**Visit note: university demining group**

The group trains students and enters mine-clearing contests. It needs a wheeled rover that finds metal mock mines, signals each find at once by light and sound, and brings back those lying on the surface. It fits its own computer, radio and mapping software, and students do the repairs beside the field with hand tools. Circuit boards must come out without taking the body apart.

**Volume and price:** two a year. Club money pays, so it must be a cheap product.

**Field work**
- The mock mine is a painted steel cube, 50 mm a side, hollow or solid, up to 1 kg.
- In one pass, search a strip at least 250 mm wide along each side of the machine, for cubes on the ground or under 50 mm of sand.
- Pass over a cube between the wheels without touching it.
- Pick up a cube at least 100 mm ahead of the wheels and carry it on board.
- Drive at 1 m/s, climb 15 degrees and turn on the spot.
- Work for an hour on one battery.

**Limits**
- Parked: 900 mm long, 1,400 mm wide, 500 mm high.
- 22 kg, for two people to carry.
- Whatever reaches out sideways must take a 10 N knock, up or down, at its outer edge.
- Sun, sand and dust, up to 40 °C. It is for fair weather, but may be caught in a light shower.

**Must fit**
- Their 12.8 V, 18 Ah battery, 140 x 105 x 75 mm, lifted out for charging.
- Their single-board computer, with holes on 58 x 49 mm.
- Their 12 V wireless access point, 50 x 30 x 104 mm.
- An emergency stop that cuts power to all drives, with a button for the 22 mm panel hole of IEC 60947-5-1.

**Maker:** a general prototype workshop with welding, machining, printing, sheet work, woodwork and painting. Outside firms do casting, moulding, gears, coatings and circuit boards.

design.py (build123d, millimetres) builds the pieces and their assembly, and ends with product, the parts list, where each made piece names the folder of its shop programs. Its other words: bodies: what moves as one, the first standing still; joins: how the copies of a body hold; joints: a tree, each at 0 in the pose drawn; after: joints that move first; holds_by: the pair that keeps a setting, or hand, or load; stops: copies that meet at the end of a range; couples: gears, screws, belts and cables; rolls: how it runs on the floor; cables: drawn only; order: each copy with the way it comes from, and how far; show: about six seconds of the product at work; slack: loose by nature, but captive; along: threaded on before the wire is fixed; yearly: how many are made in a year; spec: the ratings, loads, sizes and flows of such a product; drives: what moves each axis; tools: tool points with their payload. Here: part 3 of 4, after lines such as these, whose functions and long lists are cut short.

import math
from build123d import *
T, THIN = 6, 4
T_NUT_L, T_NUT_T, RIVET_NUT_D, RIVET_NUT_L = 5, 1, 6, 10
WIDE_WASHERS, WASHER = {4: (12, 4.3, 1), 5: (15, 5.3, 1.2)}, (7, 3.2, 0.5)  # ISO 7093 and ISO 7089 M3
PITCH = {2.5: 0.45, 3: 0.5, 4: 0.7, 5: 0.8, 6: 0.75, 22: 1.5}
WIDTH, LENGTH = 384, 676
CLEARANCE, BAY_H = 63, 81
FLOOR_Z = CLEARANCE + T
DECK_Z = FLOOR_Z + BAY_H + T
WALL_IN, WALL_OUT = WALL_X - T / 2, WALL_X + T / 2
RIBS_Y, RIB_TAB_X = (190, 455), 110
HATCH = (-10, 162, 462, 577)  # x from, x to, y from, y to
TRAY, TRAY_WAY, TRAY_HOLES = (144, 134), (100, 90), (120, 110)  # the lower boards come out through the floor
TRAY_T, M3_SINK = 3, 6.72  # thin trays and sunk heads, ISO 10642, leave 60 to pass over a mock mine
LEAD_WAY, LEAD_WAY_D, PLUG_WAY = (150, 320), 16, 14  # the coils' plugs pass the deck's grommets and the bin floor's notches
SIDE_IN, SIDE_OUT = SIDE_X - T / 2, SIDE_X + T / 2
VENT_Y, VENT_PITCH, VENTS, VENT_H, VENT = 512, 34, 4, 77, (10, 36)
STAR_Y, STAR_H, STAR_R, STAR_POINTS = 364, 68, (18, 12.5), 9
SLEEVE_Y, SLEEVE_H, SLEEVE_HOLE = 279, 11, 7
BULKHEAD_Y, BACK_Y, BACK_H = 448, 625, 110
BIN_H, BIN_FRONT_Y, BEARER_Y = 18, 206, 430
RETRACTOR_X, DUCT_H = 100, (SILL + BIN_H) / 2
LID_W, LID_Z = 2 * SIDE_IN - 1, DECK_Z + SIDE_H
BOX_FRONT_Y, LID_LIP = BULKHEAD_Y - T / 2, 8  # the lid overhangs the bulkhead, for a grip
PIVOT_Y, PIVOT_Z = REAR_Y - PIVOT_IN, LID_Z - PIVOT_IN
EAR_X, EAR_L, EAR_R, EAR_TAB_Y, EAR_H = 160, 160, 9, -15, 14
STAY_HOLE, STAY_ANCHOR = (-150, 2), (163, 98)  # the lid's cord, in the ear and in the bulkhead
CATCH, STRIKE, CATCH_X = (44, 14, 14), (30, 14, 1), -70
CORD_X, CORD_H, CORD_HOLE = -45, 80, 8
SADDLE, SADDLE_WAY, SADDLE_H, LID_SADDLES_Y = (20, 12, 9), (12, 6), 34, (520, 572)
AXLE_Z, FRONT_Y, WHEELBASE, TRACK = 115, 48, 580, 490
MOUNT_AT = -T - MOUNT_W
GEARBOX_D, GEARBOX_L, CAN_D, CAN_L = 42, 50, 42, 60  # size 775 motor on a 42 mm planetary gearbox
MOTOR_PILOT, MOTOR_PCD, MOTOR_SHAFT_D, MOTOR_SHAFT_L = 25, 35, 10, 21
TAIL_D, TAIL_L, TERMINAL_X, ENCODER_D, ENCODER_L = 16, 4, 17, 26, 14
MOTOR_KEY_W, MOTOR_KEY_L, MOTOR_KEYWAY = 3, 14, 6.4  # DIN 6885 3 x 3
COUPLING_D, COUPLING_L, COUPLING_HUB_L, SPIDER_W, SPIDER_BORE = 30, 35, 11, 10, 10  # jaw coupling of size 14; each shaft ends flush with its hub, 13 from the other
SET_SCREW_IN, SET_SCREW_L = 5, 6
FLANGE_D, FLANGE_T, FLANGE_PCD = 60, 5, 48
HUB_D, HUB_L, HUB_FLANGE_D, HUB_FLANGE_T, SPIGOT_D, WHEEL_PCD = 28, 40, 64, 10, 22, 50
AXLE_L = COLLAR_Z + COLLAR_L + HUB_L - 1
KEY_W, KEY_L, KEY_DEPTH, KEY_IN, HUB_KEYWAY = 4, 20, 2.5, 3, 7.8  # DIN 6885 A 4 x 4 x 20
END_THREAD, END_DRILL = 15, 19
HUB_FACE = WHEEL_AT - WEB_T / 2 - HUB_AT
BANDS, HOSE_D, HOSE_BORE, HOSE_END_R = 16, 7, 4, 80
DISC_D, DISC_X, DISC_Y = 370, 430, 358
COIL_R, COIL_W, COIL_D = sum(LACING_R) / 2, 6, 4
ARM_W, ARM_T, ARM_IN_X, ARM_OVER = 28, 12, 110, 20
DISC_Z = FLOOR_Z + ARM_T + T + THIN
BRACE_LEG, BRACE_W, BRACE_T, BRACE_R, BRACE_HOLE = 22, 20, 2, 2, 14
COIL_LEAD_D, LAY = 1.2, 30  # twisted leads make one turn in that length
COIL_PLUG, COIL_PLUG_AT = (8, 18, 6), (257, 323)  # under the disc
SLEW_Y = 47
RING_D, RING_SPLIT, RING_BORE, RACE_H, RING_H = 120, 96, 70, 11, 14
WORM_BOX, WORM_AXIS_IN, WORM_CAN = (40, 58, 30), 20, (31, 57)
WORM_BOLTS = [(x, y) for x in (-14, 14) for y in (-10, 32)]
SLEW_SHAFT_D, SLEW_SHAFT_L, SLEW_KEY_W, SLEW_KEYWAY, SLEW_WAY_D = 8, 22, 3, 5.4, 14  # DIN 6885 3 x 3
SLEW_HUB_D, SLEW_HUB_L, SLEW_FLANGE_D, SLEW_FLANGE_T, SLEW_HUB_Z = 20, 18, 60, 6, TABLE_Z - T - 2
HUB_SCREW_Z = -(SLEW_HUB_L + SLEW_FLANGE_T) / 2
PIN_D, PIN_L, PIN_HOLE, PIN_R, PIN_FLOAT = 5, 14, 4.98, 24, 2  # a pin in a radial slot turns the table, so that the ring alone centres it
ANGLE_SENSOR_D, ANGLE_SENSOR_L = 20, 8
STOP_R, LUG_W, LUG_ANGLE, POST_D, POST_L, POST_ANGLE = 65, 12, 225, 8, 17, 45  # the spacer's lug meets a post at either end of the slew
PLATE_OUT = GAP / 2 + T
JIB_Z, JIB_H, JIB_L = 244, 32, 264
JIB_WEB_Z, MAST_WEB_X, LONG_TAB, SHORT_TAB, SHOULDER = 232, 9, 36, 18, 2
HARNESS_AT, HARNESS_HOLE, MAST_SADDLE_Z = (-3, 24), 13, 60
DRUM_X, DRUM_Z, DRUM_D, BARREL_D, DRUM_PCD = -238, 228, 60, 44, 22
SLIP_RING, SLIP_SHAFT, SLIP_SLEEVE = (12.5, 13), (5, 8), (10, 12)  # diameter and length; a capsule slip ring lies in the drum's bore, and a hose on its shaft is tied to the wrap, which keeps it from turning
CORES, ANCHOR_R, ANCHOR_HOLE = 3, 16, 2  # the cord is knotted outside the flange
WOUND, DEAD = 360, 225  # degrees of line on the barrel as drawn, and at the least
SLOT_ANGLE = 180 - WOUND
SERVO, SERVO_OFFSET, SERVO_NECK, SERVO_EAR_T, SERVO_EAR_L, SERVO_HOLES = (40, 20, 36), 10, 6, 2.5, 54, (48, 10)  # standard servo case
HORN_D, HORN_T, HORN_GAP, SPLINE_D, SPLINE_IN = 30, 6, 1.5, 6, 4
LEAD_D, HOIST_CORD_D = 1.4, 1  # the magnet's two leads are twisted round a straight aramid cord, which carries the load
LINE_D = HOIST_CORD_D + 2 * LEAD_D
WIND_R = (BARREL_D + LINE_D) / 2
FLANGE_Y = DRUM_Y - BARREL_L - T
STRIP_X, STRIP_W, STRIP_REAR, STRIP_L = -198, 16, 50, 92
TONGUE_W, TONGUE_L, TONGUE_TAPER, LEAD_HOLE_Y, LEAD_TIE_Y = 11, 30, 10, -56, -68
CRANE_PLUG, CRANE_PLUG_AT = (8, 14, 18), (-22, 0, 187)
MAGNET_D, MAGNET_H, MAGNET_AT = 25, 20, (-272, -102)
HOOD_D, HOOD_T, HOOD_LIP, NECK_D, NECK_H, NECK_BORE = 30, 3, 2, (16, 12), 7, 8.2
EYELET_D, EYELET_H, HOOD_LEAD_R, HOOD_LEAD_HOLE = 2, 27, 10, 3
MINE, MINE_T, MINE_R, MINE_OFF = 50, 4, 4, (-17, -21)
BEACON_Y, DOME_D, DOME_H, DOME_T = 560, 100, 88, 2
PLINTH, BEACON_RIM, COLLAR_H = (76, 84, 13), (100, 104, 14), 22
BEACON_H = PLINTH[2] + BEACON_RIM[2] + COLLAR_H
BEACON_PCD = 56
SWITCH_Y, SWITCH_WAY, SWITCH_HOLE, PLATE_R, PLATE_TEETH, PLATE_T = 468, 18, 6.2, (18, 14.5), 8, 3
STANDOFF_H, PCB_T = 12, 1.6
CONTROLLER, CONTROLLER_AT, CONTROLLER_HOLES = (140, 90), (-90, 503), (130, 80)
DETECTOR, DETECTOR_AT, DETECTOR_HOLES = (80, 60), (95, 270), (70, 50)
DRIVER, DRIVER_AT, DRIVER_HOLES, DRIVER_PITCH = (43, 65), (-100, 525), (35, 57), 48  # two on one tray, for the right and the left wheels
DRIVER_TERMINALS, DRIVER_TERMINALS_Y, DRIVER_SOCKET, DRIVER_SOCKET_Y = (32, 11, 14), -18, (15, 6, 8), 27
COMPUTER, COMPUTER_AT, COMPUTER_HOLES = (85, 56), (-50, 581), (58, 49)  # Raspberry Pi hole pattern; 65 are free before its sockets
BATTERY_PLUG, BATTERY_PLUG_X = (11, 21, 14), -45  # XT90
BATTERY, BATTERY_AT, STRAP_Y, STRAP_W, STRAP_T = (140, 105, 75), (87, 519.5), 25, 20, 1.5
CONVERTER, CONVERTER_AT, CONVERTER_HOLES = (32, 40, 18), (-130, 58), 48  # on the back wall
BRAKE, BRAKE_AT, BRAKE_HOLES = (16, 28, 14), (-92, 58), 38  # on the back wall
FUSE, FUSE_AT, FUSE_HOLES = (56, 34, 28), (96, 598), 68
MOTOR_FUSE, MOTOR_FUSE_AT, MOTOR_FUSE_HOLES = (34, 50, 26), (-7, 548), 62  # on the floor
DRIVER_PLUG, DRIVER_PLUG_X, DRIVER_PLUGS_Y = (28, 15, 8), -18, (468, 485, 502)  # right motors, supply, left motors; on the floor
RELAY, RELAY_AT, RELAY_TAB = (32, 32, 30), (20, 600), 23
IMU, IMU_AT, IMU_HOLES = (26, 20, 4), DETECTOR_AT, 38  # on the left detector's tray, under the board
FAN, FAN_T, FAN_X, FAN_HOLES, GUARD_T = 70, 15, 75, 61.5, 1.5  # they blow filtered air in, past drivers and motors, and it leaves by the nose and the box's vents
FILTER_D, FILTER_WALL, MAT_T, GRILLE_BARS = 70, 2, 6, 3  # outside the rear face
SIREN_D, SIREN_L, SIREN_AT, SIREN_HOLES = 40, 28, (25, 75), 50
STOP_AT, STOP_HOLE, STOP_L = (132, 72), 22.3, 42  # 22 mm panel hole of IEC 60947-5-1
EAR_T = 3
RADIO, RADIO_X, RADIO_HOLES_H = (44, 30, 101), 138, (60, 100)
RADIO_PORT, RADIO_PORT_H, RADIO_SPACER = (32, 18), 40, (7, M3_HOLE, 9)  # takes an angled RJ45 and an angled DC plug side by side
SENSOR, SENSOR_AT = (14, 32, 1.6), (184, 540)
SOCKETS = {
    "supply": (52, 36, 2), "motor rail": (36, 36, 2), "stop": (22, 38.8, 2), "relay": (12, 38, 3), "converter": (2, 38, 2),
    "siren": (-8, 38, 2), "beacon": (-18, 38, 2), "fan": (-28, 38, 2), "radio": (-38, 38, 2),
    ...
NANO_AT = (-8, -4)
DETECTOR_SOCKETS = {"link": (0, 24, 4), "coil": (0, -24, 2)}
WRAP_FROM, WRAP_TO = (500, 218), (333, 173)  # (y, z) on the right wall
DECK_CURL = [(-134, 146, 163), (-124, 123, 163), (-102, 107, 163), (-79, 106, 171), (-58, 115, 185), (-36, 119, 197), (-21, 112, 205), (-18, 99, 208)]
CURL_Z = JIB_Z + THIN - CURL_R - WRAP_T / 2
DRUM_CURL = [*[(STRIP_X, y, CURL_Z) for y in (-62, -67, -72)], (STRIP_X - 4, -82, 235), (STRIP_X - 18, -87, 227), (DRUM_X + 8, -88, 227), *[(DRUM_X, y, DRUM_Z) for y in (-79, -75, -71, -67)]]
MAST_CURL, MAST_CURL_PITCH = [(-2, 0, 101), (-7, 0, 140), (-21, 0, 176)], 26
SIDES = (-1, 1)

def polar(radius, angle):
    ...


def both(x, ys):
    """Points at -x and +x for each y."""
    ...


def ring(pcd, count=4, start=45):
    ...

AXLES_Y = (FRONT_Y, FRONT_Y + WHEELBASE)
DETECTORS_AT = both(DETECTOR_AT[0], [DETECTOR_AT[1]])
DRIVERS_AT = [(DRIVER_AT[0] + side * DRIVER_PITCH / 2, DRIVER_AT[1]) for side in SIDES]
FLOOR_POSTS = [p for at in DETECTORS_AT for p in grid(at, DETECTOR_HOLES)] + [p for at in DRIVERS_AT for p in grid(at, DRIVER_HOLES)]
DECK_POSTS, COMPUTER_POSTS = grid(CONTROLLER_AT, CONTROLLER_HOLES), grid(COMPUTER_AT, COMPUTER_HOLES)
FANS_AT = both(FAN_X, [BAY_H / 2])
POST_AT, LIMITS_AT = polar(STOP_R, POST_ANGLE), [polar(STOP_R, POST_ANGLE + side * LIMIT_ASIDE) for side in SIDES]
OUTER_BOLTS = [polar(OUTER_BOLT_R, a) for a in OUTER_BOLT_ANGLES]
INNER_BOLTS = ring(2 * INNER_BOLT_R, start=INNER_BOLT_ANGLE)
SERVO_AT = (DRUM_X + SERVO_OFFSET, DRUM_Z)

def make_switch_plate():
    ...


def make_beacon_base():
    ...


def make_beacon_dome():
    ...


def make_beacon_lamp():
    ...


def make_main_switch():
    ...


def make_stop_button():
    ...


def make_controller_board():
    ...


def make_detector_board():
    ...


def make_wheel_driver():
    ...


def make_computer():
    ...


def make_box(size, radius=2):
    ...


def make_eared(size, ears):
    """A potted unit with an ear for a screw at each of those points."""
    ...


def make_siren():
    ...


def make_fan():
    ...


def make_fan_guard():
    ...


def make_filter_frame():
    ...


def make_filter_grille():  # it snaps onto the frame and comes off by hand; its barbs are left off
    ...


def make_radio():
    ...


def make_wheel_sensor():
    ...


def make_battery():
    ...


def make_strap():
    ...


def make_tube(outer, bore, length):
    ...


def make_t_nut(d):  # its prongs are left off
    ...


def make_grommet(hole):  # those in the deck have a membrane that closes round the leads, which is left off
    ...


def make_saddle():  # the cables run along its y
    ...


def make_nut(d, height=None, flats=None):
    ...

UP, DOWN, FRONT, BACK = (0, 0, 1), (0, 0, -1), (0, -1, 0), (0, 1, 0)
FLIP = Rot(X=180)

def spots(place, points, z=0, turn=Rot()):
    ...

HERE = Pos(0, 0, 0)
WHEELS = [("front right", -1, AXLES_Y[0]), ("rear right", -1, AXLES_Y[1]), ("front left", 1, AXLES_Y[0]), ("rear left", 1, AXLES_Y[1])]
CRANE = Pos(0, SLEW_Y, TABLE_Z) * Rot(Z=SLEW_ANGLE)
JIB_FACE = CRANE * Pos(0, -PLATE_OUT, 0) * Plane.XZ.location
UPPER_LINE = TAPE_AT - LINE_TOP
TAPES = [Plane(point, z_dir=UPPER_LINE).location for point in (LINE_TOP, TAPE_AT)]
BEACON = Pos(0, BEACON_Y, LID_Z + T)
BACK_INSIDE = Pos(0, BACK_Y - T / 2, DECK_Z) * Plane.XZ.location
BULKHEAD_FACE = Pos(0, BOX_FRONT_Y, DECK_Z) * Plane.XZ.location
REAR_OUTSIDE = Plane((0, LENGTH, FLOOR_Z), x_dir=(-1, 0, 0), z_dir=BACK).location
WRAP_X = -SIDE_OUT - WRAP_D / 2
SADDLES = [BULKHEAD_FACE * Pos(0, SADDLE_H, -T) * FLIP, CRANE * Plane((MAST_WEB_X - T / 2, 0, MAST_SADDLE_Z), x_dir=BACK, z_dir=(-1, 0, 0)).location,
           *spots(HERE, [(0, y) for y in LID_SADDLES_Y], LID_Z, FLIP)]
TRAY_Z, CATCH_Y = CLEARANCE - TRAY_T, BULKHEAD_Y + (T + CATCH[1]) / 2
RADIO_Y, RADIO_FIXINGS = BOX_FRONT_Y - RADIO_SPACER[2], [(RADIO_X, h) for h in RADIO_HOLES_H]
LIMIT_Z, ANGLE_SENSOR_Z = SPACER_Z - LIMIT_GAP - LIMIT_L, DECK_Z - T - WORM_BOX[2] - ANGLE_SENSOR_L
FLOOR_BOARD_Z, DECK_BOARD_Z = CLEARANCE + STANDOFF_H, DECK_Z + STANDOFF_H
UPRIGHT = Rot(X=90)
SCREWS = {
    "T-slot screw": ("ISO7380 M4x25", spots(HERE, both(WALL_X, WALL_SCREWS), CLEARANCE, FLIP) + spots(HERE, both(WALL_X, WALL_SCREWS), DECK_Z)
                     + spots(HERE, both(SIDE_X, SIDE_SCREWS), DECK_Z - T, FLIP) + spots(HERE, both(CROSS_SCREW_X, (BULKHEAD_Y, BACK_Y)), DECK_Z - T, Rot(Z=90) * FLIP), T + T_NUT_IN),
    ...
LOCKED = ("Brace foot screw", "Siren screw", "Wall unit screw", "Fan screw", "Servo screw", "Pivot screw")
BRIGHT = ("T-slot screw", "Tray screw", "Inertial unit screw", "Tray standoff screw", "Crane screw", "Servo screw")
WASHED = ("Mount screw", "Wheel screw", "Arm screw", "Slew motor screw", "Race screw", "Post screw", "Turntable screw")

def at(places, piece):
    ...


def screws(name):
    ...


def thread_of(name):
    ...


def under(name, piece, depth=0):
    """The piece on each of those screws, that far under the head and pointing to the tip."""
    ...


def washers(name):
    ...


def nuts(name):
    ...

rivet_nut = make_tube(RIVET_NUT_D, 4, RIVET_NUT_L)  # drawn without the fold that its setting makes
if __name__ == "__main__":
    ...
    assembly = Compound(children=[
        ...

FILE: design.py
        Pos(CATCH_X, CATCH_Y, LID_Z - STRIKE[2]) * make_box(STRIKE),  # Lid strike-1
        BACK_INSIDE * Pos(CORD_X, CORD_H, -T) * make_grommet(CORD_HOLE),  # Cord grommet-1
        JIB_FACE * Pos(*HARNESS_AT, -2 * PLATE_OUT) * make_grommet(HARNESS_HOLE),  # Mast grommet-1
        *at(spots(HERE, both(LEAD_WAY[0], LEAD_WAY[1:]), DECK_Z - T), make_grommet(LEAD_WAY_D)),  # Deck grommet
        *at(SADDLES, make_saddle()),  # Cable saddle
        BEACON * make_beacon_base(),  # Beacon base-1

        BEACON * Pos(0, 0, BEACON_H) * make_beacon_dome(),  # Beacon dome-1
        BEACON * Pos(0, 0, BEACON_H) * make_beacon_lamp(),  # Beacon lamp-1
        Pos(0, SWITCH_Y, LID_Z + T) * make_switch_plate(),  # Switch plate-1
        Pos(0, SWITCH_Y, LID_Z + T + PLATE_T) * make_main_switch(),  # Main switch-1
        Pos(0, SWITCH_Y, LID_Z + T + PLATE_T) * make_nut(6, 2, 8),  # Switch nut-1
        BACK_INSIDE * Pos(*STOP_AT, -T) * FLIP * make_stop_button(),  # Stop button-1
        BACK_INSIDE * Pos(*STOP_AT) * make_nut(22, 6, 27),  # Stop nut-1
        BACK_INSIDE * Pos(*SIREN_AT) * make_siren(),  # Siren-1
        *at(spots(REAR_OUTSIDE, FANS_AT, -T - FAN_T), make_fan()),  # Fan
        *at(spots(REAR_OUTSIDE, FANS_AT, -T - FAN_T, FLIP), make_fan_guard()),  # Fan guard
        *at(spots(REAR_OUTSIDE, FANS_AT), make_filter_frame()),  # Filter frame
        *at(spots(REAR_OUTSIDE, FANS_AT), make_tube(FILTER_D, 0, MAT_T)),  # Filter mat
        *at(spots(REAR_OUTSIDE, FANS_AT, MAT_T), make_filter_grille()),  # Filter grille
        Pos(RADIO_X, RADIO_Y, DECK_Z + BIN_H + T) * make_radio(),  # Radio-1
        *at(spots(BULKHEAD_FACE, RADIO_FIXINGS), make_tube(*RADIO_SPACER)),  # Radio spacer
        *at([Pos(side * SENSOR_AT[0], SENSOR_AT[1], DECK_Z) for side in SIDES], make_wheel_sensor()),  # Wheel sensor
        Pos(*BATTERY_AT, FLOOR_Z) * make_battery(),  # Battery-1
        *at([Pos(BATTERY_AT[0], BATTERY_AT[1] + side * STRAP_Y, CLEARANCE) * UPRIGHT for side in SIDES], make_strap()),  # Battery strap
        Pos(*CONTROLLER_AT, DECK_BOARD_Z) * make_controller_board(),  # Controller board-1
        *at(spots(HERE, DETECTORS_AT, FLOOR_BOARD_Z), make_detector_board()),  # Detector board
        *at(spots(HERE, DRIVERS_AT, FLOOR_BOARD_Z), make_wheel_driver()),  # Wheel driver
        Pos(*COMPUTER_AT, DECK_BOARD_Z) * Rot(Z=180) * make_computer(),  # Computer-1
        BACK_INSIDE * Pos(*CONVERTER_AT) * make_eared(CONVERTER, [(0, side * CONVERTER_HOLES / 2) for side in SIDES]),  # Converter-1
        BACK_INSIDE * Pos(*BRAKE_AT) * make_eared(BRAKE, [(0, side * BRAKE_HOLES / 2) for side in SIDES]),  # Brake resistor-1
        Pos(*MOTOR_FUSE_AT, FLOOR_Z) * make_eared(MOTOR_FUSE, [(0, side * MOTOR_FUSE_HOLES / 2) for side in SIDES]),  # Motor fuse-1
        Pos(DRIVER_PLUG_X, DRIVER_PLUGS_Y[1], FLOOR_Z) * make_box(DRIVER_PLUG, 1),  # Driver plug-1
        *at(spots(HERE, [(DRIVER_PLUG_X, y) for y in DRIVER_PLUGS_Y[::2]], FLOOR_Z), make_box(DRIVER_PLUG, 1)),  # Motor plug
        Pos(*FUSE_AT, DECK_Z) * make_eared(FUSE, both(FUSE_HOLES / 2, [0])),  # Fuse-1
        Pos(*RELAY_AT, DECK_Z) * make_eared(RELAY, [(RELAY_TAB, 0)]),  # Stop relay-1
        Pos(*IMU_AT, CLEARANCE) * make_eared(IMU, both(IMU_HOLES / 2, [0])),  # Inertial unit-1
        *at(spots(HERE, FLOOR_POSTS, CLEARANCE) + spots(HERE, DECK_POSTS, DECK_Z), make_nut(3, STANDOFF_H)),  # Standoff
        *at(spots(HERE, COMPUTER_POSTS, DECK_Z), make_nut(2.5, STANDOFF_H, 5)),  # Computer standoff
        *screws("T-slot screw"),  # T-slot screw
        *nuts("T-slot screw"),  # T-slot nut
        *screws("Mount screw"),  # Mount screw
        *washers("Mount screw"),  # Mount washer
        *under("Mount screw", rivet_nut, WIDE_WASHERS[4][2] + T),  # Mount nut
        *screws("Motor screw"),  # Motor screw
        *screws("Flange screw"),  # Flange screw
        *under("Flange screw", rivet_nut, FLANGE_T + T),  # Flange nut
        *screws("Set screw"),  # Set screw
        *screws("Wheel screw"),  # Wheel screw
        *washers("Wheel screw"),  # Wheel washer
        *screws("Axle screw"),  # Axle screw
        *screws("Arm screw"),  # Arm screw
        *washers("Arm screw"),  # Arm washer
        *under("Arm screw", make_t_nut(4), WIDE_WASHERS[4][2] + T + ARM_T),  # Arm nut
        *screws("Brace foot screw"),  # Brace foot screw
        *nuts("Brace foot screw"),  # Brace foot nut
        *screws("Brace wall screw"),  # Brace wall screw
        *under("Brace wall screw", make_t_nut(4), BRACE_T + T),  # Brace wall nut
        *screws("Tray screw"),  # Tray screw
        *under("Tray screw", make_t_nut(3), TRAY_T + T),  # Tray nut
        *screws("Tray standoff screw"),  # Tray standoff screw
        *screws("Inertial unit screw"),  # Inertial unit screw
        *nuts("Inertial unit screw"),  # Inertial unit nut
        *screws("Standoff screw"),  # Standoff screw
        *screws("Board screw"),  # Board screw
        *screws("Computer standoff screw"),  # Computer standoff screw
        *screws("Computer screw"),  # Computer screw
        *screws("Unit screw"),  # Unit screw
        *under("Unit screw", make_t_nut(3), EAR_T + T),  # Unit nut
        *screws("Siren screw"),  # Siren screw
        *nuts("Siren screw"),  # Siren nut
        *screws("Wall unit screw"),  # Wall unit screw
        *nuts("Wall unit screw"),  # Wall unit nut
        *screws("Fan screw"),  # Fan screw
        *nuts("Fan screw"),  # Fan nut
        *screws("Radio screw"),  # Radio screw
        *screws("Slew motor screw"),  # Slew motor screw
        *washers("Slew motor screw"),  # Slew motor washer
        *screws("Race screw"),  # Race screw
        *washers("Race screw"),  # Race washer
        *screws("Post screw"),  # Post screw
        *washers("Post screw"),  # Post washer
        *screws("Turntable screw"),  # Turntable screw
        *washers("Turntable screw"),  # Turntable washer
        *screws("Slew hub screw"),  # Slew hub screw
        *screws("Crane screw"),  # Crane screw
        *nuts("Crane screw"),  # Crane nut
        *screws("Servo screw"),  # Servo screw
        *nuts("Servo screw"),  # Servo nut
        *screws("Horn screw"),  # Horn screw
        *screws("Drum screw"),  # Drum screw
        *under("Drum screw", make_tube(*WASHER)),  # Drum washer
        *screws("Magnet screw"),  # Magnet screw
        *screws("Beacon screw"),  # Beacon screw
        *screws("Pivot screw"),  # Pivot screw
        *nuts("Pivot screw"),  # Pivot nut
    ])


# Cable ways
def cable(d, colour, *way):
    """A cable along these corners, bent to three diameters and more. A name among them is the body that carries the corners after it."""
    body, corners = "chassis", []
    for item in way:
        if isinstance(item, str):
            body = item
        else:
            corners.append((body, Vector(item)))
    legs = [b - a for (_, a), (_, b) in zip(corners, corners[1:])]
    room = [leg.length * (0.95 if k in (0, len(legs) - 1) else 0.48) for k, leg in enumerate(legs)]
    through = [(*corners[0], legs[0])]
    for k, ((body, corner), before, after) in enumerate(zip(corners[1:], legs, legs[1:])):
        reach = min(max(3.2 * d * math.tan(math.radians(before.get_angle(after)) / 2), d), *room[k:k + 2])
        through += [(body, corner - before.normalized() * reach, before), (body, corner + after.normalized() * reach, after)]
    through.append((*corners[-1], legs[-1]))
    return {"d": d, "finish": colour + " plastic", "through": [[body, [round(v, 2) for v in p], [round(v, 3) for v in along.normalized()]] for body, p, along in through]}


def twisted(side, radius, *way):
    """The corners of one of two leads that are twisted, at that radius, round a way."""
    middle = Wire.make_polygon([point for _, point, _ in cable(2 * radius, "", *way)["through"]], close=False)
    steps, across, corners = 4 * round(middle.length / LAY), Vector(BACK) + Vector(UP) / 2, []
    for k in range(steps + 1):
        along = middle % (k / steps)
        across = along.cross(across).normalized()
        corners.append(middle @ (k / steps) + across * side * radius)
    return corners


def down_to(point, level):
    """The last two corners of a cable that runs at that level and drops onto its terminal."""
    return (*point[:2], level), point


def up_from(point, level):
    return down_to(point, level)[::-1]


def socket(name, aside=0):
    return CONTROLLER_AT[0] + SOCKETS[name][0] + aside, CONTROLLER_AT[1] + SOCKETS[name][1], DECK_BOARD_Z + PCB_T


def terminal(name, pole, level):
    """Out of the mouth of a screw terminal on the controller, plus or minus, and up to that level."""
    x, y, z = socket(name, pole * 2.54)
    return (x, y + 4.6, z + 4), (x, y + 13, z + 4), (x, y + 13, level)


def detector(side, name, aside=0):
    return side * DETECTOR_AT[0] + DETECTOR_SOCKETS[name][0] + aside, DETECTOR_AT[1] + DETECTOR_SOCKETS[name][1], FLOOR_BOARD_Z + PCB_T


def driver_pole(k, pole):
    """On the right (0) or left (1) driver: poles 0 and 1 front motor, 2 plus, 3 minus, 4 and 5 rear motor."""
    return DRIVERS_AT[k][0] + 5 * (pole - 2.5), DRIVER_AT[1] + DRIVER_TERMINALS_Y, FLOOR_BOARD_Z + PCB_T + DRIVER_TERMINALS[2]


def on_unit(size, place, dx, dy):
    return place[0] + dx, place[1] + dy, DECK_Z + size[2]


def on_crane(*points):
    return [(CRANE * Pos(p)).position for p in points]


def hatch(x, y, name, low, level):
    """From the lower bay up past the battery to a socket of the controller."""
    return (x, y, low), (x, y, level), *down_to(socket(name), level)


def from_plug(plug, way, end, level):
    """Out of one end of the right motors' (0), the supply's (1) or the left motors' (2) plug, and up to that level."""
    ways = 2 if plug == 1 else 4
    y, z = DRIVER_PLUGS_Y[plug] + ((way + 0.5) / ways - 0.5) * DRIVER_PLUG[1], FLOOR_Z + DRIVER_PLUG[2] / 2
    return (DRIVER_PLUG_X + end * DRIVER_PLUG[0] / 2, y, z), *up_from((DRIVER_PLUG_X + end * DRIVER_PLUG[0], y, z), level)


def motor_fuse(w, end):
    """The fuse of that wheel's motor; end -1 is the outlet."""
    return MOTOR_FUSE_AT[0] + end * 10, MOTOR_FUSE_AT[1] + 12 * (w - 1.5), FLOOR_Z + MOTOR_FUSE[2]


def motor_wires(w, pole):
    """From the motor's own channel to the plug of its side, and on to the motor; the red one passes the motor's fuse."""
    _, side, y = WHEELS[w]
    k, rear = divmod(w, 2)
    colour, plug, ahead, lane, level = ("red", "black")[pole], (2 * k, 2 * rear + pole), 1 - 2 * rear, side * (12 - 4 * pole), 106
    start = (side * (WALL_OUT + MOUNT_AT - GEARBOX_L - CAN_L - 7), y + (2 * pole - 1) * TERMINAL_X * ahead, AXLE_Z)
    end = from_plug(*plug, 1, level)[::-1] if pole else down_to(motor_fuse(w, -1), level)
    return [cable(2.4, colour, *from_plug(*plug, -1, level + 3 * k), *down_to(driver_pole(k, 4 * rear + pole), level + 3 * k)),
            *[cable(2.4, colour, *from_plug(*plug, 1, 112 + 3 * w), *down_to(motor_fuse(w, 1), 112 + 3 * w))] * (1 - pole),
            cable(2.4, colour, start, (lane, start[1], AXLE_Z), (lane, start[1] + 20 * ahead, level), *[(lane, RIBS_Y[1] - 10, level)] * (1 - rear), *end)]


def coil_leads(side):
    """Two tails to the plug under the disc, and from it one twisted pair, which goes over the arm, up the wall and in at the star.

    Every hole on its way passes its plugs, and it ends in a bight, so that the board's tray comes down far enough to unplug it.
    """
    z, star, inside, copper = DISC_Z - THIN - COIL_D / 2, DECK_Z + STAR_H - 4, SIDE_IN - PLUG_WAY / 2, "#d9702a"
    plug = lambda aside, end: [(COIL_PLUG_AT[0] + aside, COIL_PLUG_AT[1] + end * (COIL_PLUG[1] / 2 + reach), z) for reach in (0, 7)]
    sided = lambda *way: [(side * x, y, z) for x, y, z in way]
    pair = sided(*plug(0, 1), (232, 330, 66), (212, 332, 72), (212, 340, 87), (212, 378, 87), (WIDTH / 2 + 4, 398, 92), (WIDTH / 2 + 4, 378, DECK_Z + 6), (SIDE_OUT + 7, STAR_Y, star),
                 (inside, STAR_Y, star), (inside, STAR_Y, DECK_Z + 9), (LEAD_WAY[0] + 3, LEAD_WAY[1], DECK_Z + 12), (LEAD_WAY[0] + 3, LEAD_WAY[1], 112), (135, 203, 112))
    return [
        *[cable(COIL_LEAD_D, copper, *sided(*plug(aside, -1), (DISC_X - r, DISC_Y + y, z))) for aside, (r, y) in ((2, polar(COIL_R, -21)), (-2, polar(COIL_R, -25)))],
        *[cable(COIL_LEAD_D, copper, *twisted(lead, COIL_LEAD_D / 2, *pair, *down_to(detector(side, "coil"), 112))) for lead in SIDES],
    ]


def sensor_wire(side, d, colour, aside, bow, *inside):
    x, y, vent, z = side * SENSOR_AT[0], SENSOR_AT[1] + SENSOR[1] / 2 - 3, VENT_Y + VENT_PITCH, DECK_Z + VENT_H + 2 * aside
    return cable(d, colour, (x + aside, y, DECK_Z + SENSOR[2] + 7), (x + aside, y, DECK_Z + 22), (x + side * 4, y + bow, DECK_Z + 44), (x + side * 8, y + bow * 0.7, z - 6),
                 (x + side * 6, vent, z), (side * (SIDE_IN - 8), vent, z), *inside)


def crane_harness(d, colour, aside):
    """From the controller through the bulkhead's saddle, under the bin, through the deck wrap and up the mast to the crane's plug.

    Between the saddles it lies loose, 710 long; either end of the slew takes 580, and an elastic cord draws the rest back under the bin."""
    x, z, mast, wall = HARNESS_AT[0] + aside, HARNESS_AT[1], MAST_WEB_X - (T + SADDLE[2]) / 2, BULKHEAD_Y + (T + SADDLE[2]) / 2
    return cable(d, colour, *up_from(socket("crane", 1.5 * aside), 214), (aside, wall, 214), (aside, wall, DUCT_Z), (aside, BEARER_Y - 12, DUCT_Z), HARNESS_BOW + Vector(aside, 0, 0),
                 (-136 + aside, 190, HARNESS_BOW.Z), *[(px, py, pz + aside) for px, py, pz in DECK_CURL], "crane",
                 *on_crane((x, PLATE_OUT + 10, z), (x, -aside, z), *[(mast, -aside, MAST_SADDLE_Z + k * 14) for k in SIDES], *[(px, -aside, pz) for px, _, pz in (*MAST_CURL, CRANE_PLUG_AT)]))


def along_jib(aside, way):
    """From the crane's plug along that way of (x, z) points."""
    x, _, z = CRANE_PLUG_AT
    return ["crane", *on_crane(*[(px, -aside, pz) for px, pz in ((x, z + CRANE_PLUG[2]), (x, 221), *way)])]


def servo_wire(colour, aside, way):
    return [crane_harness(1.2, colour, aside), cable(1.2, colour, *along_jib(aside, [*way, (-190, DRUM_Z), (SERVO_AT[0] + SERVO[0] / 2, DRUM_Z)]))]


def on_barrel():
    """The middle of the line: out of the drum's slot, and in one layer from the outer flange inward."""
    angles = [0, 66, *range(90, WOUND + 1, 30)]
    corner = lambda radius, angle: (DRUM_X + polar(radius, SLOT_ANGLE + angle)[0], FLANGE_Y + T + LINE_D * (0.5 + angle / 360), DRUM_Z + polar(radius, SLOT_ANGLE + angle)[1])
    return on_crane(corner(ANCHOR_R, 0), corner(WIND_R, 0), *[corner(WIND_R / math.cos(math.radians(b - a) / 2), (a + b) / 2) for a, b in zip(angles, angles[1:])], corner(WIND_R, WOUND))


def hoist_line(d, colour, aside, start, end):
    """One strand, from its way in the drum through both tapes to its way on the magnet. The twist and the other tapes of the hanging part are left off."""
    strand, along = cable(d, colour, "drum", *start[:-1], "crane", start[-1]), tuple(UPPER_LINE.normalized())
    strand["through"] += [[body, tuple((tape * Pos(turn * aside, 0, 0)).position), along] for body, tape, turn in zip(("line", "tape"), TAPES, SIDES)]
    strand["through"] += cable(d, colour, "magnet", *end)["through"]
    return strand


def magnet_lead(side, colour, way):
    """Over the outrigger and through the wrap to the slip ring's shaft; and from its capsule round the cord to the hood, which it enters in a slack bight."""
    half, radius, (x, y) = side * LEAD_D / 2, (HOIST_CORD_D + LEAD_D) / 2, MAGNET_AT
    aside, capsule_y = 1.8 + half, FLANGE_Y + SLIP_RING[1]
    outrigger = on_crane((STRIP_X + half, -40, OUTRIGGER_Z), (STRIP_X + half, LEAD_HOLE_Y, OUTRIGGER_Z), (STRIP_X + half, LEAD_HOLE_Y, CURL_Z),
                         *[(px, py, pz + half) for px, py, pz in (*DRUM_CURL[2:7], (DRUM_X, FLANGE_Y - SLIP_SHAFT[1], DRUM_Z))])
    bore = on_crane(*[(DRUM_X + polar(r, SLOT_ANGLE)[0], capsule_y + depth, DRUM_Z + half) for r, depth in ((0, 0), (0, 5), (10, 5))])
    bight = [(x - side * r, y, HOOD_TOP + rise) for r, rise in ((radius, 6), (radius, 2), (HOOD_LEAD_R + 4, 1), (HOOD_LEAD_R, -5), (HOOD_LEAD_R, -NECK_H - HOOD_T))]
    return [crane_harness(LEAD_D, colour, aside), cable(LEAD_D, colour, *along_jib(aside, [*way, (-180, 238), (-180, OUTRIGGER_Z)]), *outrigger),
            hoist_line(LEAD_D, colour, side * radius, [*bore, *twisted(side, radius, *on_barrel())], bight)]


def right_detector(d, colour, aside):
    """After a bight over its tray it leaves the body by the side wall and runs up the outside in the wall wrap."""
    x, low, high = 3 - LEAD_WAY[0], DECK_Z + SLEEVE_H + aside, DECK_Z + VENT_H + 6 + aside
    return cable(d, colour, *up_from(detector(-1, "link", aside), 125 + aside), (-70, 380, 110 + aside), (-125, 390, 110 + aside), (x + aside, LEAD_WAY[1], 125 + aside),
                 (x + aside, LEAD_WAY[1], low), (x, SLEEVE_Y, low), (WRAP_X, SLEEVE_Y, low),
                 (WRAP_X, WRAP_TO[0] - 12, WRAP_TO[1] - 3 + aside), (WRAP_X, WRAP_FROM[0] + 2, WRAP_FROM[1] + aside), (WRAP_X - 4, VENT_Y, high), *down_to(socket("right detector", aside), high))


def to_lid(x, lug):
    """Up behind the battery, past the hinge in a loop that straightens as the lid opens, and through the lid's saddles to the main switch."""
    along = LID_Z - SADDLE[2] / 2
    return [(x, BEHIND + 4, 216), (x, 612, 228), "lid", (x, 612, 256), (x - 20, 606, along - 4), (lug, 606, along), (lug, 505, along), (lug, 492, LID_Z - 25),
            *down_to((lug, SWITCH_Y, LID_Z + T - 15), LID_Z - 25)]


def fuse(way, end):
    """Way 0 is the 40 A fuse and 1 the control rail's, both on the battery's bus bar, and 2 the crane's; end -1 is the outlet of the first two and the inlet of the crane's."""
    return on_unit(FUSE, FUSE_AT, end * 20, 10 - 10 * way)


def to_radio(x, y):
    return (0, y, 226), (RADIO_X + x - 30, y, 226), (RADIO_X + x, y, DECK_Z + RADIO_PORT_H + 20), (RADIO_X + x, y, DECK_Z + RADIO_PORT_H), (RADIO_X + x, RADIO_Y, DECK_Z + RADIO_PORT_H)


def relay(dx, dy):
    return on_unit(RELAY, RELAY_AT, dx, dy)


def off_wall(size, place, rise):
    """Out of the face of a unit on the back wall, and the corner before it."""
    return [(place[0], BACK_Y - T / 2 - size[2] - reach, DECK_Z + place[1] + rise) for reach in (0, 16)]


BEHIND, AHEAD = HATCH[3], HATCH[2]  # all leads but the battery's own keep to these lanes, so that it lifts straight out
BATTERY_PLUS, BATTERY_MINUS = [(BATTERY_AT[0] + BATTERY_PLUG_X, BATTERY_AT[1] + y, FLOOR_Z + BATTERY[2] + BATTERY_PLUG[2]) for y in (5, -5)]
HEADER = (COMPUTER_AT[0], COMPUTER_AT[1] - COMPUTER_HOLES[1] / 2, DECK_BOARD_Z + PCB_T + 8.5)
PORT_X, PORT_Z = COMPUTER_AT[0] - 54, DECK_BOARD_Z + 9
NANO_USB = (CONTROLLER_AT[0] + NANO_AT[0] - 24, CONTROLLER_AT[1] + NANO_AT[1], DECK_BOARD_Z + 6)
DUCT_Z, HARNESS_BOW = DECK_Z + DUCT_H, Vector(70, 320, DECK_Z + 5)
UNDER_WEBS, OVER_WEBS = [(-170, 221)], [(-40, 238), (-104, 238), (-120, 247), (-134, 237), (-176, 237)]
IN_LOOPS = [(0, 232), (-12, 246), (-40, 238), (-130, 238), (-154, 252)]
STAY_X_IN, STAY_EYE = SIDE_IN - 3, (PIVOT_Y + STAY_HOLE[0], PIVOT_Z + STAY_HOLE[1])
HOOD_TOP = MINE + MAGNET_H + HOOD_T + NECK_H
OUTRIGGER_Z = JIB_Z + 2 * THIN + 8
FAN_PORT = (FAN_X - FAN / 2, LENGTH - T - FAN_T / 2, 134)
BEACON_PORT = (0, BEACON_Y + BEACON_RIM[1] / 2, LID_Z + T + PLINTH[2] + 6)

# Rails
#   motor rail 12.8 V, 68 A at most, from the 100 A stop relay: two wheel drivers (a channel, a 15 A fuse and 1.5 mm2 to each motor),
#     and through a 5 A fuse the controller's DRV8871 (slew motor, 1.55 A at most, which is 7 N m) and 6 V converter (winch servo, 2 A)
#   Each channel chops its motor at 16 A, which is 10 N m, and reports its current; the controller stops a side whose motor takes over 8.3 A for 2 s;
#     the fuse bears those 16 A, and opens on a short or a failed channel
#   The servo's current is read at a shunt: over 1 A, about 35 N on the line, the controller stops the winch, as a top switch would
#   The stop button drops that relay, and on a second way blocks the wheel drivers' pulses. The controller reads the rail, so finds a welded contact, and closes the relay again only on a reset
#   The dropped relay puts the brake resistor across the rail, and the wheel motors brake into it through the drivers' diodes
#   control rail 12.8 V, 2.7 A, from a 5 A fuse and the main switch: controller, stop relay coil, both fans, radio, converter, both detectors, which have their own regulators;
#     relay K1 switches beacon and siren (0.6 A), relay K2 the magnet (its full 0.36 A, through a 0.75 A resettable fuse and the slip ring), which so holds on through a stop;
#     a pick warms the magnet by 2 K, and the controller switches it off after 3 minutes, at 30 K
#   5 V, 0.1 A, from the controller's 5 V converter: its microcontroller, the two encoders, the two wheel sensors, the slew's angle sensor, which knows the jib's angle at switch-on,
#     and its two limit sensors, each on its own socket, each of which blocks the bridge in its own direction
#   5 V, 3 A, from the converter: computer, which feeds the inertial unit and talks to the controller by USB and to the radio by Ethernet
#   There are no holding brakes. The worm holds the slew; while the motor rail is on, the drivers short the wheel motors and the servo holds the winch; with it off, their gears' friction holds them
#   Each pin-out on the controller has a plug of its own. JST XH: 12 V loads (2 ways), 5 V sensors (3), detectors (4), crane (5); JST PH: siren and beacon (2), stop relay (3), encoders (4), wheel drivers (5);
#     JST VH: stop button; Micro-Fit: slew motor
#   Black and grey cables from 2.5 across have several cores; plugs on boards and units are left off
HOIST_CORD = hoist_line(HOIST_CORD_D, "#3a2a22", 0, [*on_crane((DRUM_X + polar(ANCHOR_R, SLOT_ANGLE)[0], FLANGE_Y, DRUM_Z)), *on_barrel()],
                        [(*MAGNET_AT, HOOD_TOP), (*MAGNET_AT, MINE + EYELET_H)])  # knotted behind the flange's hole and in the hood's eyelet, it carries the load
CABLES = [
    cable(4, "red", *up_from(BATTERY_PLUS, 206), *down_to(fuse(0, 1), 206)),
    cable(4, "red", *up_from(fuse(0, -1), 206), *down_to(relay(9, 8), 206)),
    cable(4, "red", *from_plug(1, 1, 1, 206), *down_to(relay(-8, -8), 206)),
    cable(4, "black", *from_plug(1, 0, 1, 186), *down_to(BATTERY_MINUS, 186)),
    *[cable(4, colour, *from_plug(1, way, -1, 120 - 5 * k), *down_to(driver_pole(k, 3 - way), 120 - 5 * k)) for k in range(2) for way, colour in enumerate(("black", "red"))],
    cable(2.4, "red", *off_wall(BRAKE, BRAKE_AT, 8), (-20, 596, 204), *down_to(relay(0, 0), 204)),
    cable(2.4, "black", *off_wall(BRAKE, BRAKE_AT, -8), (-5, 565, 198), *down_to(BATTERY_MINUS, 198)),
    cable(2.4, "red", *up_from(fuse(1, -1), 200), (72, BEHIND + 4, 200), *to_lid(72, 3)),
    cable(2.4, "red", *terminal("supply", 1, 212), (-5, BEHIND + 4, 212), (48, BEHIND + 4, 200), (64, BEHIND + 4, 200), *to_lid(64, -3)),
    cable(2.4, "black", *terminal("supply", -1, 192), *down_to(BATTERY_MINUS, 192)),
    cable(4, "red", *up_from(relay(8, -8), 202), *down_to(fuse(2, -1), 202)),
    cable(2.4, "red", *terminal("motor rail", 1, 206), (0, BEHIND, 206), (90, BEHIND, 198), *down_to(fuse(2, 1), 198)),
    cable(3, "black", *up_from(socket("stop"), DECK_Z + STOP_AT[1]), *[(x, y, DECK_Z + STOP_AT[1]) for x, y in ((-5, BEHIND), (105, BEHIND), (111, 594), (STOP_AT[0] - 8, 594))]),
    cable(3, "black", *up_from(socket("relay"), 204), (0, 590, 204), *down_to(relay(-8, 8), 204)),
    cable(3, "black", *off_wall(CONVERTER, CONVERTER_AT, 12), *down_to(socket("converter"), 226)),
    cable(3, "black", *off_wall(CONVERTER, CONVERTER_AT, -12), *down_to((HEADER[0] + 20, *HEADER[1:]), 202)),
    cable(3, "black", *up_from(socket("siren"), DECK_Z + SIREN_AT[1]), (-20, 605, DECK_Z + SIREN_AT[1]), (SIREN_AT[0] - SIREN_D / 2, 605, DECK_Z + SIREN_AT[1])),
    *[cable(2.5, "black", (side * FAN_PORT[0], *FAN_PORT[1:]), (side * 3, *FAN_PORT[1:]), *hatch(side * 3, 570, "fan", FAN_PORT[2], 210)) for side in SIDES],
    cable(4, "black", *up_from(socket("beacon"), DECK_Z + CORD_H), (CORD_X, 590, DECK_Z + CORD_H), (CORD_X, 648, DECK_Z + CORD_H), (CORD_X - 6, 652, 292),
          "lid", (-28, 645, 306), (0, 640, BEACON_PORT[2]), BEACON_PORT),
    cable(3, "black", *up_from(socket("radio"), 218), *to_radio(-9, AHEAD)),
    cable(3, "blue", (PORT_X, COMPUTER_AT[1] + 18, PORT_Z), (PORT_X - 54, COMPUTER_AT[1] + 18, PORT_Z), (PORT_X - 48, COMPUTER_AT[1] - 5, 246), (-100, 500, 246), *to_radio(7, AHEAD + 3)),
    cable(3, "grey", (PORT_X, COMPUTER_AT[1] - 18, PORT_Z), (PORT_X - 56, COMPUTER_AT[1] - 18, PORT_Z), (PORT_X - 56, 535, 200), (NANO_USB[0] - 21, NANO_USB[1], 204),
          (NANO_USB[0] - 21, *NANO_USB[1:]), NANO_USB),
    cable(2.5, "grey", (IMU_AT[0] - 8, IMU_AT[1] + IMU[1] / 2, CLEARANCE + IMU[2] / 2),
          *up_from((IMU_AT[0] - 8, IMU_AT[1] + (DETECTOR[1] + TRAY_WAY[1]) / 4, CLEARANCE + IMU[2] / 2), 130), (-5, 400, 130), (-5, 516, 130), (-5, 516, 206), *down_to((HEADER[0] + 8, *HEADER[1:]), 206)),
    *[cable(3, "grey", *up_from((x, y + DRIVER_SOCKET_Y, FLOOR_BOARD_Z + PCB_T + DRIVER_SOCKET[2]), 136), *hatch(-5, lane, name, 136, level))
      for (x, y), lane, name, level in zip(DRIVERS_AT, (522, 528), ("right driver", "left driver"), (200, 192))],
    *[wire for w in range(4) for pole in (0, 1) for wire in motor_wires(w, pole)],
    *[cable(2.5, "grey", *up_from((side * 19, AXLES_Y[1], AXLE_Z + ENCODER_D / 2), 141), (side * 4, 590, 141), *hatch(side * 4, y, name, 141, 190))
      for side, y, name in ((-1, 550, "right encoder"), (1, 542, "left encoder"))],
    cable(3, "black", (0, SLEW_Y - WORM_AXIS_IN + WORM_BOX[1] + WORM_CAN[1], 134), (0, 160, 134), (0, 180, 126), *hatch(0, 484, "slew", 126, 190)),
    cable(2.5, "grey", (0, SLEW_Y + ANGLE_SENSOR_D / 2, ANGLE_SENSOR_Z + 4), *hatch(0, 476, "slew angle", ANGLE_SENSOR_Z + 4, 186)),
    *[cable(2.5, "grey", *up_from((x, SLEW_Y + y, LIMIT_Z), 122), (lane + 10, 175, 122), *hatch(lane, 470, name, 122, 194))
      for (x, y), lane, name in zip(LIMITS_AT, (7, 4), ("first limit", "second limit"))],
    cable(4, "grey", *up_from(detector(1, "link"), 110), (150, 400, 100), (20, 420, 100), *hatch(4, 494, "left detector", 100, 196)),
    right_detector(3, "black", 1.2), right_detector(2, "#e3c34a", -1.6),
    *coil_leads(-1), *coil_leads(1),
    *[sensor_wire(-1, 2, colour, aside, bow, *down_to(socket("right sensor", aside), DECK_Z + VENT_H + 2 * aside)) for colour, aside, bow in (("#c9a227", 2.5, 42), ("white", 0, 22), ("red", -2.5, 16))],
    sensor_wire(1, 2.5, "grey", 0, 22, (SIDE_IN - 8, BEHIND, DECK_Z + VENT_H), (0, BEHIND, DECK_Z + VENT_H), *down_to(socket("left sensor"), DECK_Z + VENT_H)),
    *servo_wire("#d9702a", -3.4, OVER_WEBS), *servo_wire("red", -2.1, UNDER_WEBS), *servo_wire("brown", -0.8, UNDER_WEBS), *magnet_lead(-1, "#b5382c", UNDER_WEBS), *magnet_lead(1, "black", IN_LOOPS),
    # The harness's retractor, an elastic cord 110 long when slack, knotted behind the bulkhead
    cable(2, "white", (RETRACTOR_X, BULKHEAD_Y + T / 2, DUCT_Z), (RETRACTOR_X, BEARER_Y - 12, DUCT_Z), HARNESS_BOW + Vector(-4, 4, 2)),
    # The lid's stay, a cord 250 long that is taut just before the lid meets the back wall
    cable(2, "white", (STAY_ANCHOR[0], BOX_FRONT_Y, DECK_Z + STAY_ANCHOR[1]), (STAY_ANCHOR[0], AHEAD, DECK_Z + STAY_ANCHOR[1]), (STAY_X_IN, AHEAD, 170), (STAY_X_IN, 500, 170), (STAY_X_IN, 500, 244),
          "lid", (STAY_X_IN, STAY_EYE[0], 244), (STAY_X_IN + 1, *STAY_EYE), (EAR_X - T / 2, *STAY_EYE)),
    HOIST_CORD,
]


# Parts list
PURPLE, DEEP_PURPLE = "#7a4690 paint", "#5c2f6e paint"

PANELS = ["Floor", "Board tray", "Deck", "Chassis wall", "Front face", "Rear face", "Rib", "Side wall", "Slope", "Gusset", "Bearer", "Bin floor", "Bulkhead", "Back wall", "Lid", "Lid ear",
          "Coil disc", "Disc pad", "Slew base", "Slew spacer", "Turntable", "Jib strip", "Outrigger"]
CRANE_PANELS = ["Front crane plate", "Rear crane plate", "Long web", "Short web", "Inner flange", "Drum flange", "Drum core"]
DRIVE_MOTOR = "planetary gearmotor 42 mm with 775 motor, 50:1, 12 V 100 W, 100 rpm, 5 N m"
SLEW_MOTOR = "worm gearmotor 58 x 40, 500:1, 12 V 8 W, 8 rpm, 3 N m"
WINCH_SERVO = "five-turn position servo 20 kg cm, 6 V 2 A"
SLEW_RING = "slewing ball bearing 120 x 70 x 14"
WHEEL = "bolt-on wheel 216 x 76 with foam-filled ribbed tyre, 22 bore, 4 holes on 50"
BEACON_UNIT = "LED flashing beacon 12 V 5 W"
FILTER = "fan filter 70 with a washable foam mat, 45 ppi, and a snap-off grille"
SLIP_RING_UNIT = "capsule slip ring 12.5 x 13, 2 ways, 2 A"
STOP_BUTTON = "latching emergency stop button 22 mm, 1 NC, 10 A"


def made(name, material, finish, **more):
    return {name: {"folder": name.lower().replace(" ", "_"), "material": material, "finish": finish, **more}}


def unit(name, finish, material, grams, **more):
    return {"bought": name, "finish": finish, "material": material, "grams": grams, **more}


def tapped(d, points, z0, z1):
    return [{"male": False, "d": d, "pitch": PITCH[d], "from": [x, y, z0], "to": [x, y, z1]} for x, y in points]


def cable_tie(length, colour="white"):
    return unit(f"cable tie 3 x {length}", f"{colour} plastic", "PA6", 1, flexible=True)


PIECES = {
    **{k: v for name in PANELS for k, v in made(name, "plywood", PURPLE).items()},
    **{k: v for name in CRANE_PANELS for k, v in made(name, "plywood", DEEP_PURPLE).items()},
    **made("Disc arm", "beech", PURPLE),
    **made("Switch plate", "acrylic", "yellow plastic"),
    **made("Motor mount", "aluminium 6063-T6", "aluminium"),
    **made("Bearing housing", "aluminium 6061-T6", "aluminium"),
    **made("Bearing spacer", "aluminium 6061-T6", "aluminium"),
    **made("Axle", "stainless steel 303", "stainless steel", threads=tapped(5, [(0, 0)], AXLE_L, AXLE_L - END_THREAD)),
    **made("Wheel hub", "aluminium 6061-T6", "black anodised aluminium", threads=tapped(5, ring(WHEEL_PCD), HUB_FACE, HUB_FACE - HUB_FLANGE_T)),
    **made("Hub cap", "aluminium 6061-T6", "black anodised aluminium"),
    **made("Slew hub", "aluminium 6061-T6", "aluminium", threads=[
        {"male": False, "d": 4, "pitch": PITCH[4], "from": [-SLEW_HUB_D / 2, 0, HUB_SCREW_Z], "to": [-SLEW_SHAFT_D / 2, 0, HUB_SCREW_Z]}]),
    **made("Arm brace", "aluminium 5052-H32", "aluminium"),
    **made("Servo sleeve", "aluminium 6061-T6", "aluminium"),
    **made("Magnet hood", "ASA", "#7b35c4 plastic"),
    "Mock mine": unit("mock mine, steel tube 50 x 50 x 4", "#8a6248 paint", "mild steel S235", 280, prop=True),
    **made("Controller board", "FR4", "green"),
    **made("Detector board", "FR4", "green"),
    "Drive motor": unit(DRIVE_MOTOR, "zinc steel", "steel", 740, threads=tapped(4, ring(MOTOR_PCD, start=0), 0, -9)),
    "Drive shaft": unit(DRIVE_MOTOR, "steel", "steel", 21),
    "Encoder": unit("magnetic quadrature encoder for 775 motor, 5 V", "black plastic", "ABS", 10),
    "Coupling": unit("jaw coupling size 14, 30 x 35, keyed bores 10 and 12, 7.4 N m, 14.8 N m peak", "aluminium", "aluminium", 55, threads=[
        {"male": False, "d": 4, "pitch": PITCH[4], "from": [0, COUPLING_D / 2, z], "to": [0, top, z]} for top, z in ((MOTOR_KEYWAY, SET_SCREW_IN), (HUB_KEYWAY, COUPLING_L - SET_SCREW_IN))]),
    "Bearing outer ring": {"bought": "BEARING 6001"},
    "Bearing inner ring": {"bought": "BEARING 6001"},
    "Axle clip": unit("circlip DIN 471 12 x 1", "blackened steel", "spring steel", 0.5, flexible=True),
    "Key": unit("parallel key DIN 6885 A 4 x 4 x 20", "steel", "steel", 2.4),
    "Coupling key": unit("parallel key DIN 6885 B 4 x 4 x 10", "steel", "steel", 1.25),
    "Wheel centre": unit(WHEEL, "#641616 plastic", "PP", 250),
    "Tyre": unit(WHEEL, "black rubber", "rubber", 620),
    "Tread band": unit("rubber hose 7 x 4, 130 long", "#2a2d31 rubber", "rubber", 4, flexible=True),
    "Band tie": unit("braided lacing tape 2.4 x 1, 400 long", "#55565a plastic", "PA6", 0.8, flexible=True),
    "Outer tie ring": unit("welded ring 3 x 24", "blackened steel", "stainless steel 304", 5),
    "Inner tie ring": unit("welded ring 3 x 33", "blackened steel", "stainless steel 304", 6),
    "Search coil": unit("enamelled copper wire 0.3 mm, 40 turns, taped", "copper", "copper", 32),
    "Coil plug": unit("in-line plug and socket, 2 ways, 3 A", "black plastic", "PA6", 1.5),
    "Nose tie": cable_tie(200), "Corner tie": cable_tie(100), "Coil tie": cable_tie(100), "Bar tie": cable_tie(200), "Vee tie": cable_tie(200),
    "Jib tie": cable_tie(250, "#a274dc"), "Strip tie": cable_tie(100, "#a274dc"), "Wrap tie": cable_tie(100, "#a274dc"), "Sleeve tie": cable_tie(100, "#a274dc"),
    "Stay": cable_tie(300, "#cdb6ee"),
    "Outer race": unit(SLEW_RING, "aluminium", "aluminium", 130, threads=tapped(4, OUTER_BOLTS, 0, RACE_H)),
    "Inner race": unit(SLEW_RING, "aluminium", "aluminium", 110, threads=tapped(4, INNER_BOLTS, 0, -RACE_H)),
    "Slew motor": unit(SLEW_MOTOR, "zinc steel", "steel", 340, threads=tapped(4, WORM_BOLTS, 0, -9)),
    "Slew shaft": unit(SLEW_MOTOR, "steel", "steel", 20),
    "Limit sensor": unit("Hall switch 6 x 22, 5 V", "black plastic", "PBT", 3),
    "Limit magnet": {"bought": "MAGNET 4x3"},
    "Slew angle sensor": unit("magnetic absolute angle sensor 20 x 8, 360 degrees, 5 V", "black plastic", "PBT", 5),
    "Drive pin": {"bought": f"ISO2338 {PIN_D}x{PIN_L}"},
    "Stop post": unit("round spacer M5 x 17, 8 across, tapped through", "stainless steel", "stainless steel 303", 4, threads=tapped(5, [(0, 0)], 0, POST_L)),
    "Winch servo": unit(WINCH_SERVO, "black plastic", "PA6", 56),
    "Winch spline": unit(WINCH_SERVO, "steel", "steel", 4, threads=tapped(3, [(0, 0)], 0, -6)),
    "Winch horn": unit("disc horn 30 mm, 25-tooth spline", "aluminium", "aluminium", 10, threads=tapped(3, ring(DRUM_PCD), 0, -HORN_T)),
    "Slip ring": unit(SLIP_RING_UNIT, "black plastic", "PC", 3),
    "Slip ring shaft": unit(SLIP_RING_UNIT, "black plastic", "PC", 0.6),
    "Slip ring sleeve": unit("rubber hose 10 x 5, 12 long", "black rubber", "rubber", 0.8),
    "Drum wrap": unit("spiral wrap 12 mm", "#9a6ad8 plastic", "HDPE", 2, flexible=True),
    "Deck wrap": unit("spiral wrap 12 mm", "#7445c0 plastic", "HDPE", 6, flexible=True),
    "Mast wrap": unit("spiral wrap 12 mm", "white plastic", "HDPE", 1, flexible=True),
    "Crane plug": unit("in-line plug and socket, 5 ways, 3 A", "#e3c34a plastic", "PA6", 3),
    "Wall wrap": unit("spiral wrap 14 mm", "white plastic", "HDPE", 3, flexible=True),
    "Line tape": unit("insulating tape, wound on the line", "#e3c34a plastic", "PVC", 0.1, flexible=True),
    "Cord grommet": unit("rubber grommet 5 x 8 for a 6 mm panel", "black rubber", "rubber", 0.3),
    "Mast grommet": unit("rubber grommet 10 x 13 for a 6 mm panel", "black rubber", "rubber", 0.6),
    "Deck grommet": unit("rubber membrane grommet 16 for a 6 mm panel", "black rubber", "rubber", 0.8),
    "Cable saddle": unit("self-adhesive cable saddle with tie", "white plastic", "PA6", 1.5),
    "Lid catch": unit("magnetic catch 44 x 14, 10 N", "white plastic", "PS", 14),
    "Lid strike": unit("strike plate 30 x 14", "zinc steel", "steel", 3),
    "Magnet": unit("electric pot magnet 25 x 20, 12 V 4 W, 80 N", "nickel steel", "steel", 55, threads=tapped(4, [(0, 0)], MAGNET_H, MAGNET_H - 10)),
    "Beacon base": unit(BEACON_UNIT, "black plastic", "ABS", 190, threads=tapped(4, ring(BEACON_PCD, 3, 90), 0, 10)),
    "Beacon dome": unit(BEACON_UNIT, "clear", "PC", 65),
    "Beacon lamp": unit(BEACON_UNIT, "chrome", "ABS", 25),
    "Main switch": unit("toggle switch, 12 V 6 A", "chrome", "PA6", 5, threads=[{"male": True, "d": 6, "pitch": PITCH[6], "from": [0, 0, -PLATE_T], "to": [0, 0, 8 - PLATE_T]}]),
    "Switch nut": unit("panel nut M6 x 0.75", "chrome", "brass", 0.5, threads=tapped(6, [(0, 0)], 0, 2)),
    "Stop button": unit(STOP_BUTTON, "red plastic", "PA6", 45, threads=[{"male": True, "d": 22, "pitch": PITCH[22], "from": [0, 0, 0], "to": [0, 0, -16]}]),
    "Stop nut": unit("lock nut M22 x 1.5", "black plastic", "PA6", 3, threads=tapped(22, [(0, 0)], 0, 6)),
    "Siren": unit("piezo siren 12 V 2 W", "black plastic", "ABS", 35),
    "Fan": unit("fan 70 x 15, 12 V 2 W, 45 m3/h", "black plastic", "PBT", 55),
    "Fan guard": unit("wire finger guard 70 x 70", "chrome", "steel", 12),
    "Filter frame": unit(FILTER, "black plastic", "ABS", 6),
    "Filter mat": unit(FILTER, "dark grey plastic", "foam", 0.8),
    "Filter grille": unit(FILTER, "black plastic", "ABS", 2.3),
    "Radio": unit("wireless access point, 12 V 4 W", "white plastic", "ASA", 110, threads=[
        {"male": False, "d": 3, "pitch": PITCH[3], "from": [0, 0, h - BIN_H - T], "to": [0, -8, h - BIN_H - T]} for h in RADIO_HOLES_H]),
    "Radio spacer": unit("nylon spacer 7 x 3.4 x 9", "white plastic", "PA6", 0.3),
    "Wheel sensor": unit("infrared reflex sensor module, 5 V", "#23344a plastic", "FR4", 4),
    "Battery": unit("LiFePO4 battery 12.8 V 18 Ah, 4S3P, 80 A peak, with lifting loop, BMS protection and thermistor", "blue plastic", "PVC", 1900),
    "Battery strap": unit("self-adhesive hook-and-loop strap 20 x 500", "black fabric", "fabric", 8, flexible=True),
    "Wheel driver": unit("two-channel motor driver 12 V, 18 A a channel, with current outputs and a current limit, set to 16 A", "#1f2a6b plastic", "FR4", 35),
    "Computer": unit("single-board computer 85 x 56, 5 V 6 W", "green plastic", "FR4", 46),
    "Converter": unit("step-down converter 12 V to 5 V 3 A", "black plastic", "ABS", 40),
    "Fuse": unit("three-way blade fuse box, 40 A and 5 A on a bus bar, and 5 A", "black plastic", "PA6", 55),
    "Motor fuse": unit("four-way blade fuse box, 4 x 15 A", "black plastic", "PA6", 50),
    "Driver plug": unit("XT60 plug and socket, 60 A", "yellow plastic", "PA6", 7),
    "Motor plug": unit("in-line plug and socket, 4 ways, 20 A", "black plastic", "PA6", 7),
    "Brake resistor": unit("wirewound resistor in an aluminium case, 0.22 ohm 25 W", "aluminium", "aluminium", 14),
    "Stop relay": unit("automotive changeover relay, coil 12 V 2 W, contacts 100 A and 80 A", "black plastic", "PA6", 50),
    "Inertial unit": unit("9-axis inertial module with two screw ears, 3.3 V", "blue plastic", "FR4", 3),
    "Standoff": unit("brass standoff M3 x 12, tapped through", "brass", "brass", 2, threads=tapped(3, [(0, 0)], 0, STANDOFF_H)),
    "Computer standoff": unit("brass standoff M2.5 x 12, tapped through", "brass", "brass", 1.7, threads=tapped(2.5, [(0, 0)], 0, STANDOFF_H)),
    **{name: {"bought": size, **({"finish": "zinc steel"} if name in BRIGHT else {})} for name, (size, _, _) in SCREWS.items()},
    **{name.replace("screw", "nut"): {"bought": f"{'ISO10511' if name in LOCKED else 'ISO4032'} M{thread_of(name)}"} for name, (_, _, grip) in SCREWS.items() if grip},
    **dict.fromkeys(("Mount nut", "Flange nut"), unit("flush rivet nut M4 x 10", "zinc steel", "steel", 1.2, threads=tapped(4, [(0, 0)], 0, RIVET_NUT_L))),
    **{name: unit(f"pronged T-nut M{d}", "zinc steel", "steel", d / 2, threads=tapped(d, [(0, 0)], T_NUT_T, -T_NUT_L)) for name, d in (("Unit nut", 3), ("Tray nut", 3), ("Arm nut", 4), ("Brace wall nut", 4))},
    **{name.replace("screw", "washer"): unit(f"wide washer ISO 7093 M{d}", PURPLE if name == "Turntable screw" else "zinc steel", "steel", {4: 0.8, 5: 1.5}[d])
       for name in WASHED for d in [thread_of(name)]},
    "Drum washer": {"bought": "ISO7089 M3"},
}


# Order of assembly
def copies(name, count, lot=0):
    """The names of one lot of copies: the fourth lot of two is -7 and -8."""
    return [f"{name}-{lot * count + k + 1}" for k in range(count)]


def put(names, way=UP, travel=30):
    return {"put": [names] if isinstance(names, str) else names, "from": list(way), "travel": travel}


def led_in(names, *moves):
    return {"put": [names] if isinstance(names, str) else names, "path": [list(move) for move in moves]}


def in_place(names, how="tied"):
    return {"put": [names] if isinstance(names, str) else names, "in_place": how}


def group(name, steps, way, travel):
    return [{"group": name, "steps": steps}, put("@" + name, way, travel)]


def motor_steps(w):
    name, side, _ = WHEELS[w]
    out, inward, n = (side, 0, 0), (-side, 0, 0), w + 1
    steps = [put(f"Motor mount-{n}"), put(copies("Mount nut", 2, w), DOWN), put(copies("Flange nut", 4, w), out), put([f"Drive motor-{n}", f"Drive shaft-{n}"], inward), put(copies("Motor screw", 4, w), out, 55)]
    encoder = [put(f"Encoder-{n // 2}", inward, 10)] if w % 2 else []
    return [*group(name + " motor", steps + encoder, UP, 60), put(copies("Mount washer", 2, w), DOWN), put(copies("Mount screw", 2, w), DOWN)]


def axle_steps(w):
    """Each bearing is pressed home by its inner ring, the first against the collar and the second against the spacer, while its outer ring slides free in the housing."""
    name, side, _ = WHEELS[w]
    out, inward, n = (side, 0, 0), (-side, 0, 0), w + 1
    inboard, outboard = [[f"Bearing outer ring-{2 * w + k}", f"Bearing inner ring-{2 * w + k}"] for k in (1, 2)]
    steps = [put(f"Axle-{n}"), put(outboard, inward, 55), put(f"Bearing spacer-{n}", inward, 55), put(f"Bearing housing-{n}", inward, 55), put(inboard, inward), in_place(f"Axle clip-{n}", "opened"),
             put(f"Key-{n}", DOWN), put(f"Coupling key-{n}", inward), put(f"Coupling-{n}", inward), put(f"Set screw-{2 * n}", DOWN)]
    return [*group(name + " axle", steps, out, 60), put(copies("Flange screw", 4, w), out), put(f"Set screw-{2 * n - 1}", DOWN, 50)]


def wheel_steps(w):
    name, side, _ = WHEELS[w]
    out, inward, n = (side, 0, 0), (-side, 0, 0), w + 1
    steps = [put(f"Wheel hub-{n}"), put([f"Wheel centre-{n}", f"Tyre-{n}"], out, 70), put(copies("Wheel washer", 4, w), out, 50), put(copies("Wheel screw", 4, w), out, 50),
             in_place(copies("Tread band", BANDS, w)), put(f"Inner tie ring-{n}", inward), put(f"Outer tie ring-{n}", out), in_place(copies("Band tie", BANDS, w))]
    return [*group(name + " wheel", steps, out, 100), put(f"Hub cap-{n}", out, 40), put(f"Axle screw-{n}", out, 50)]
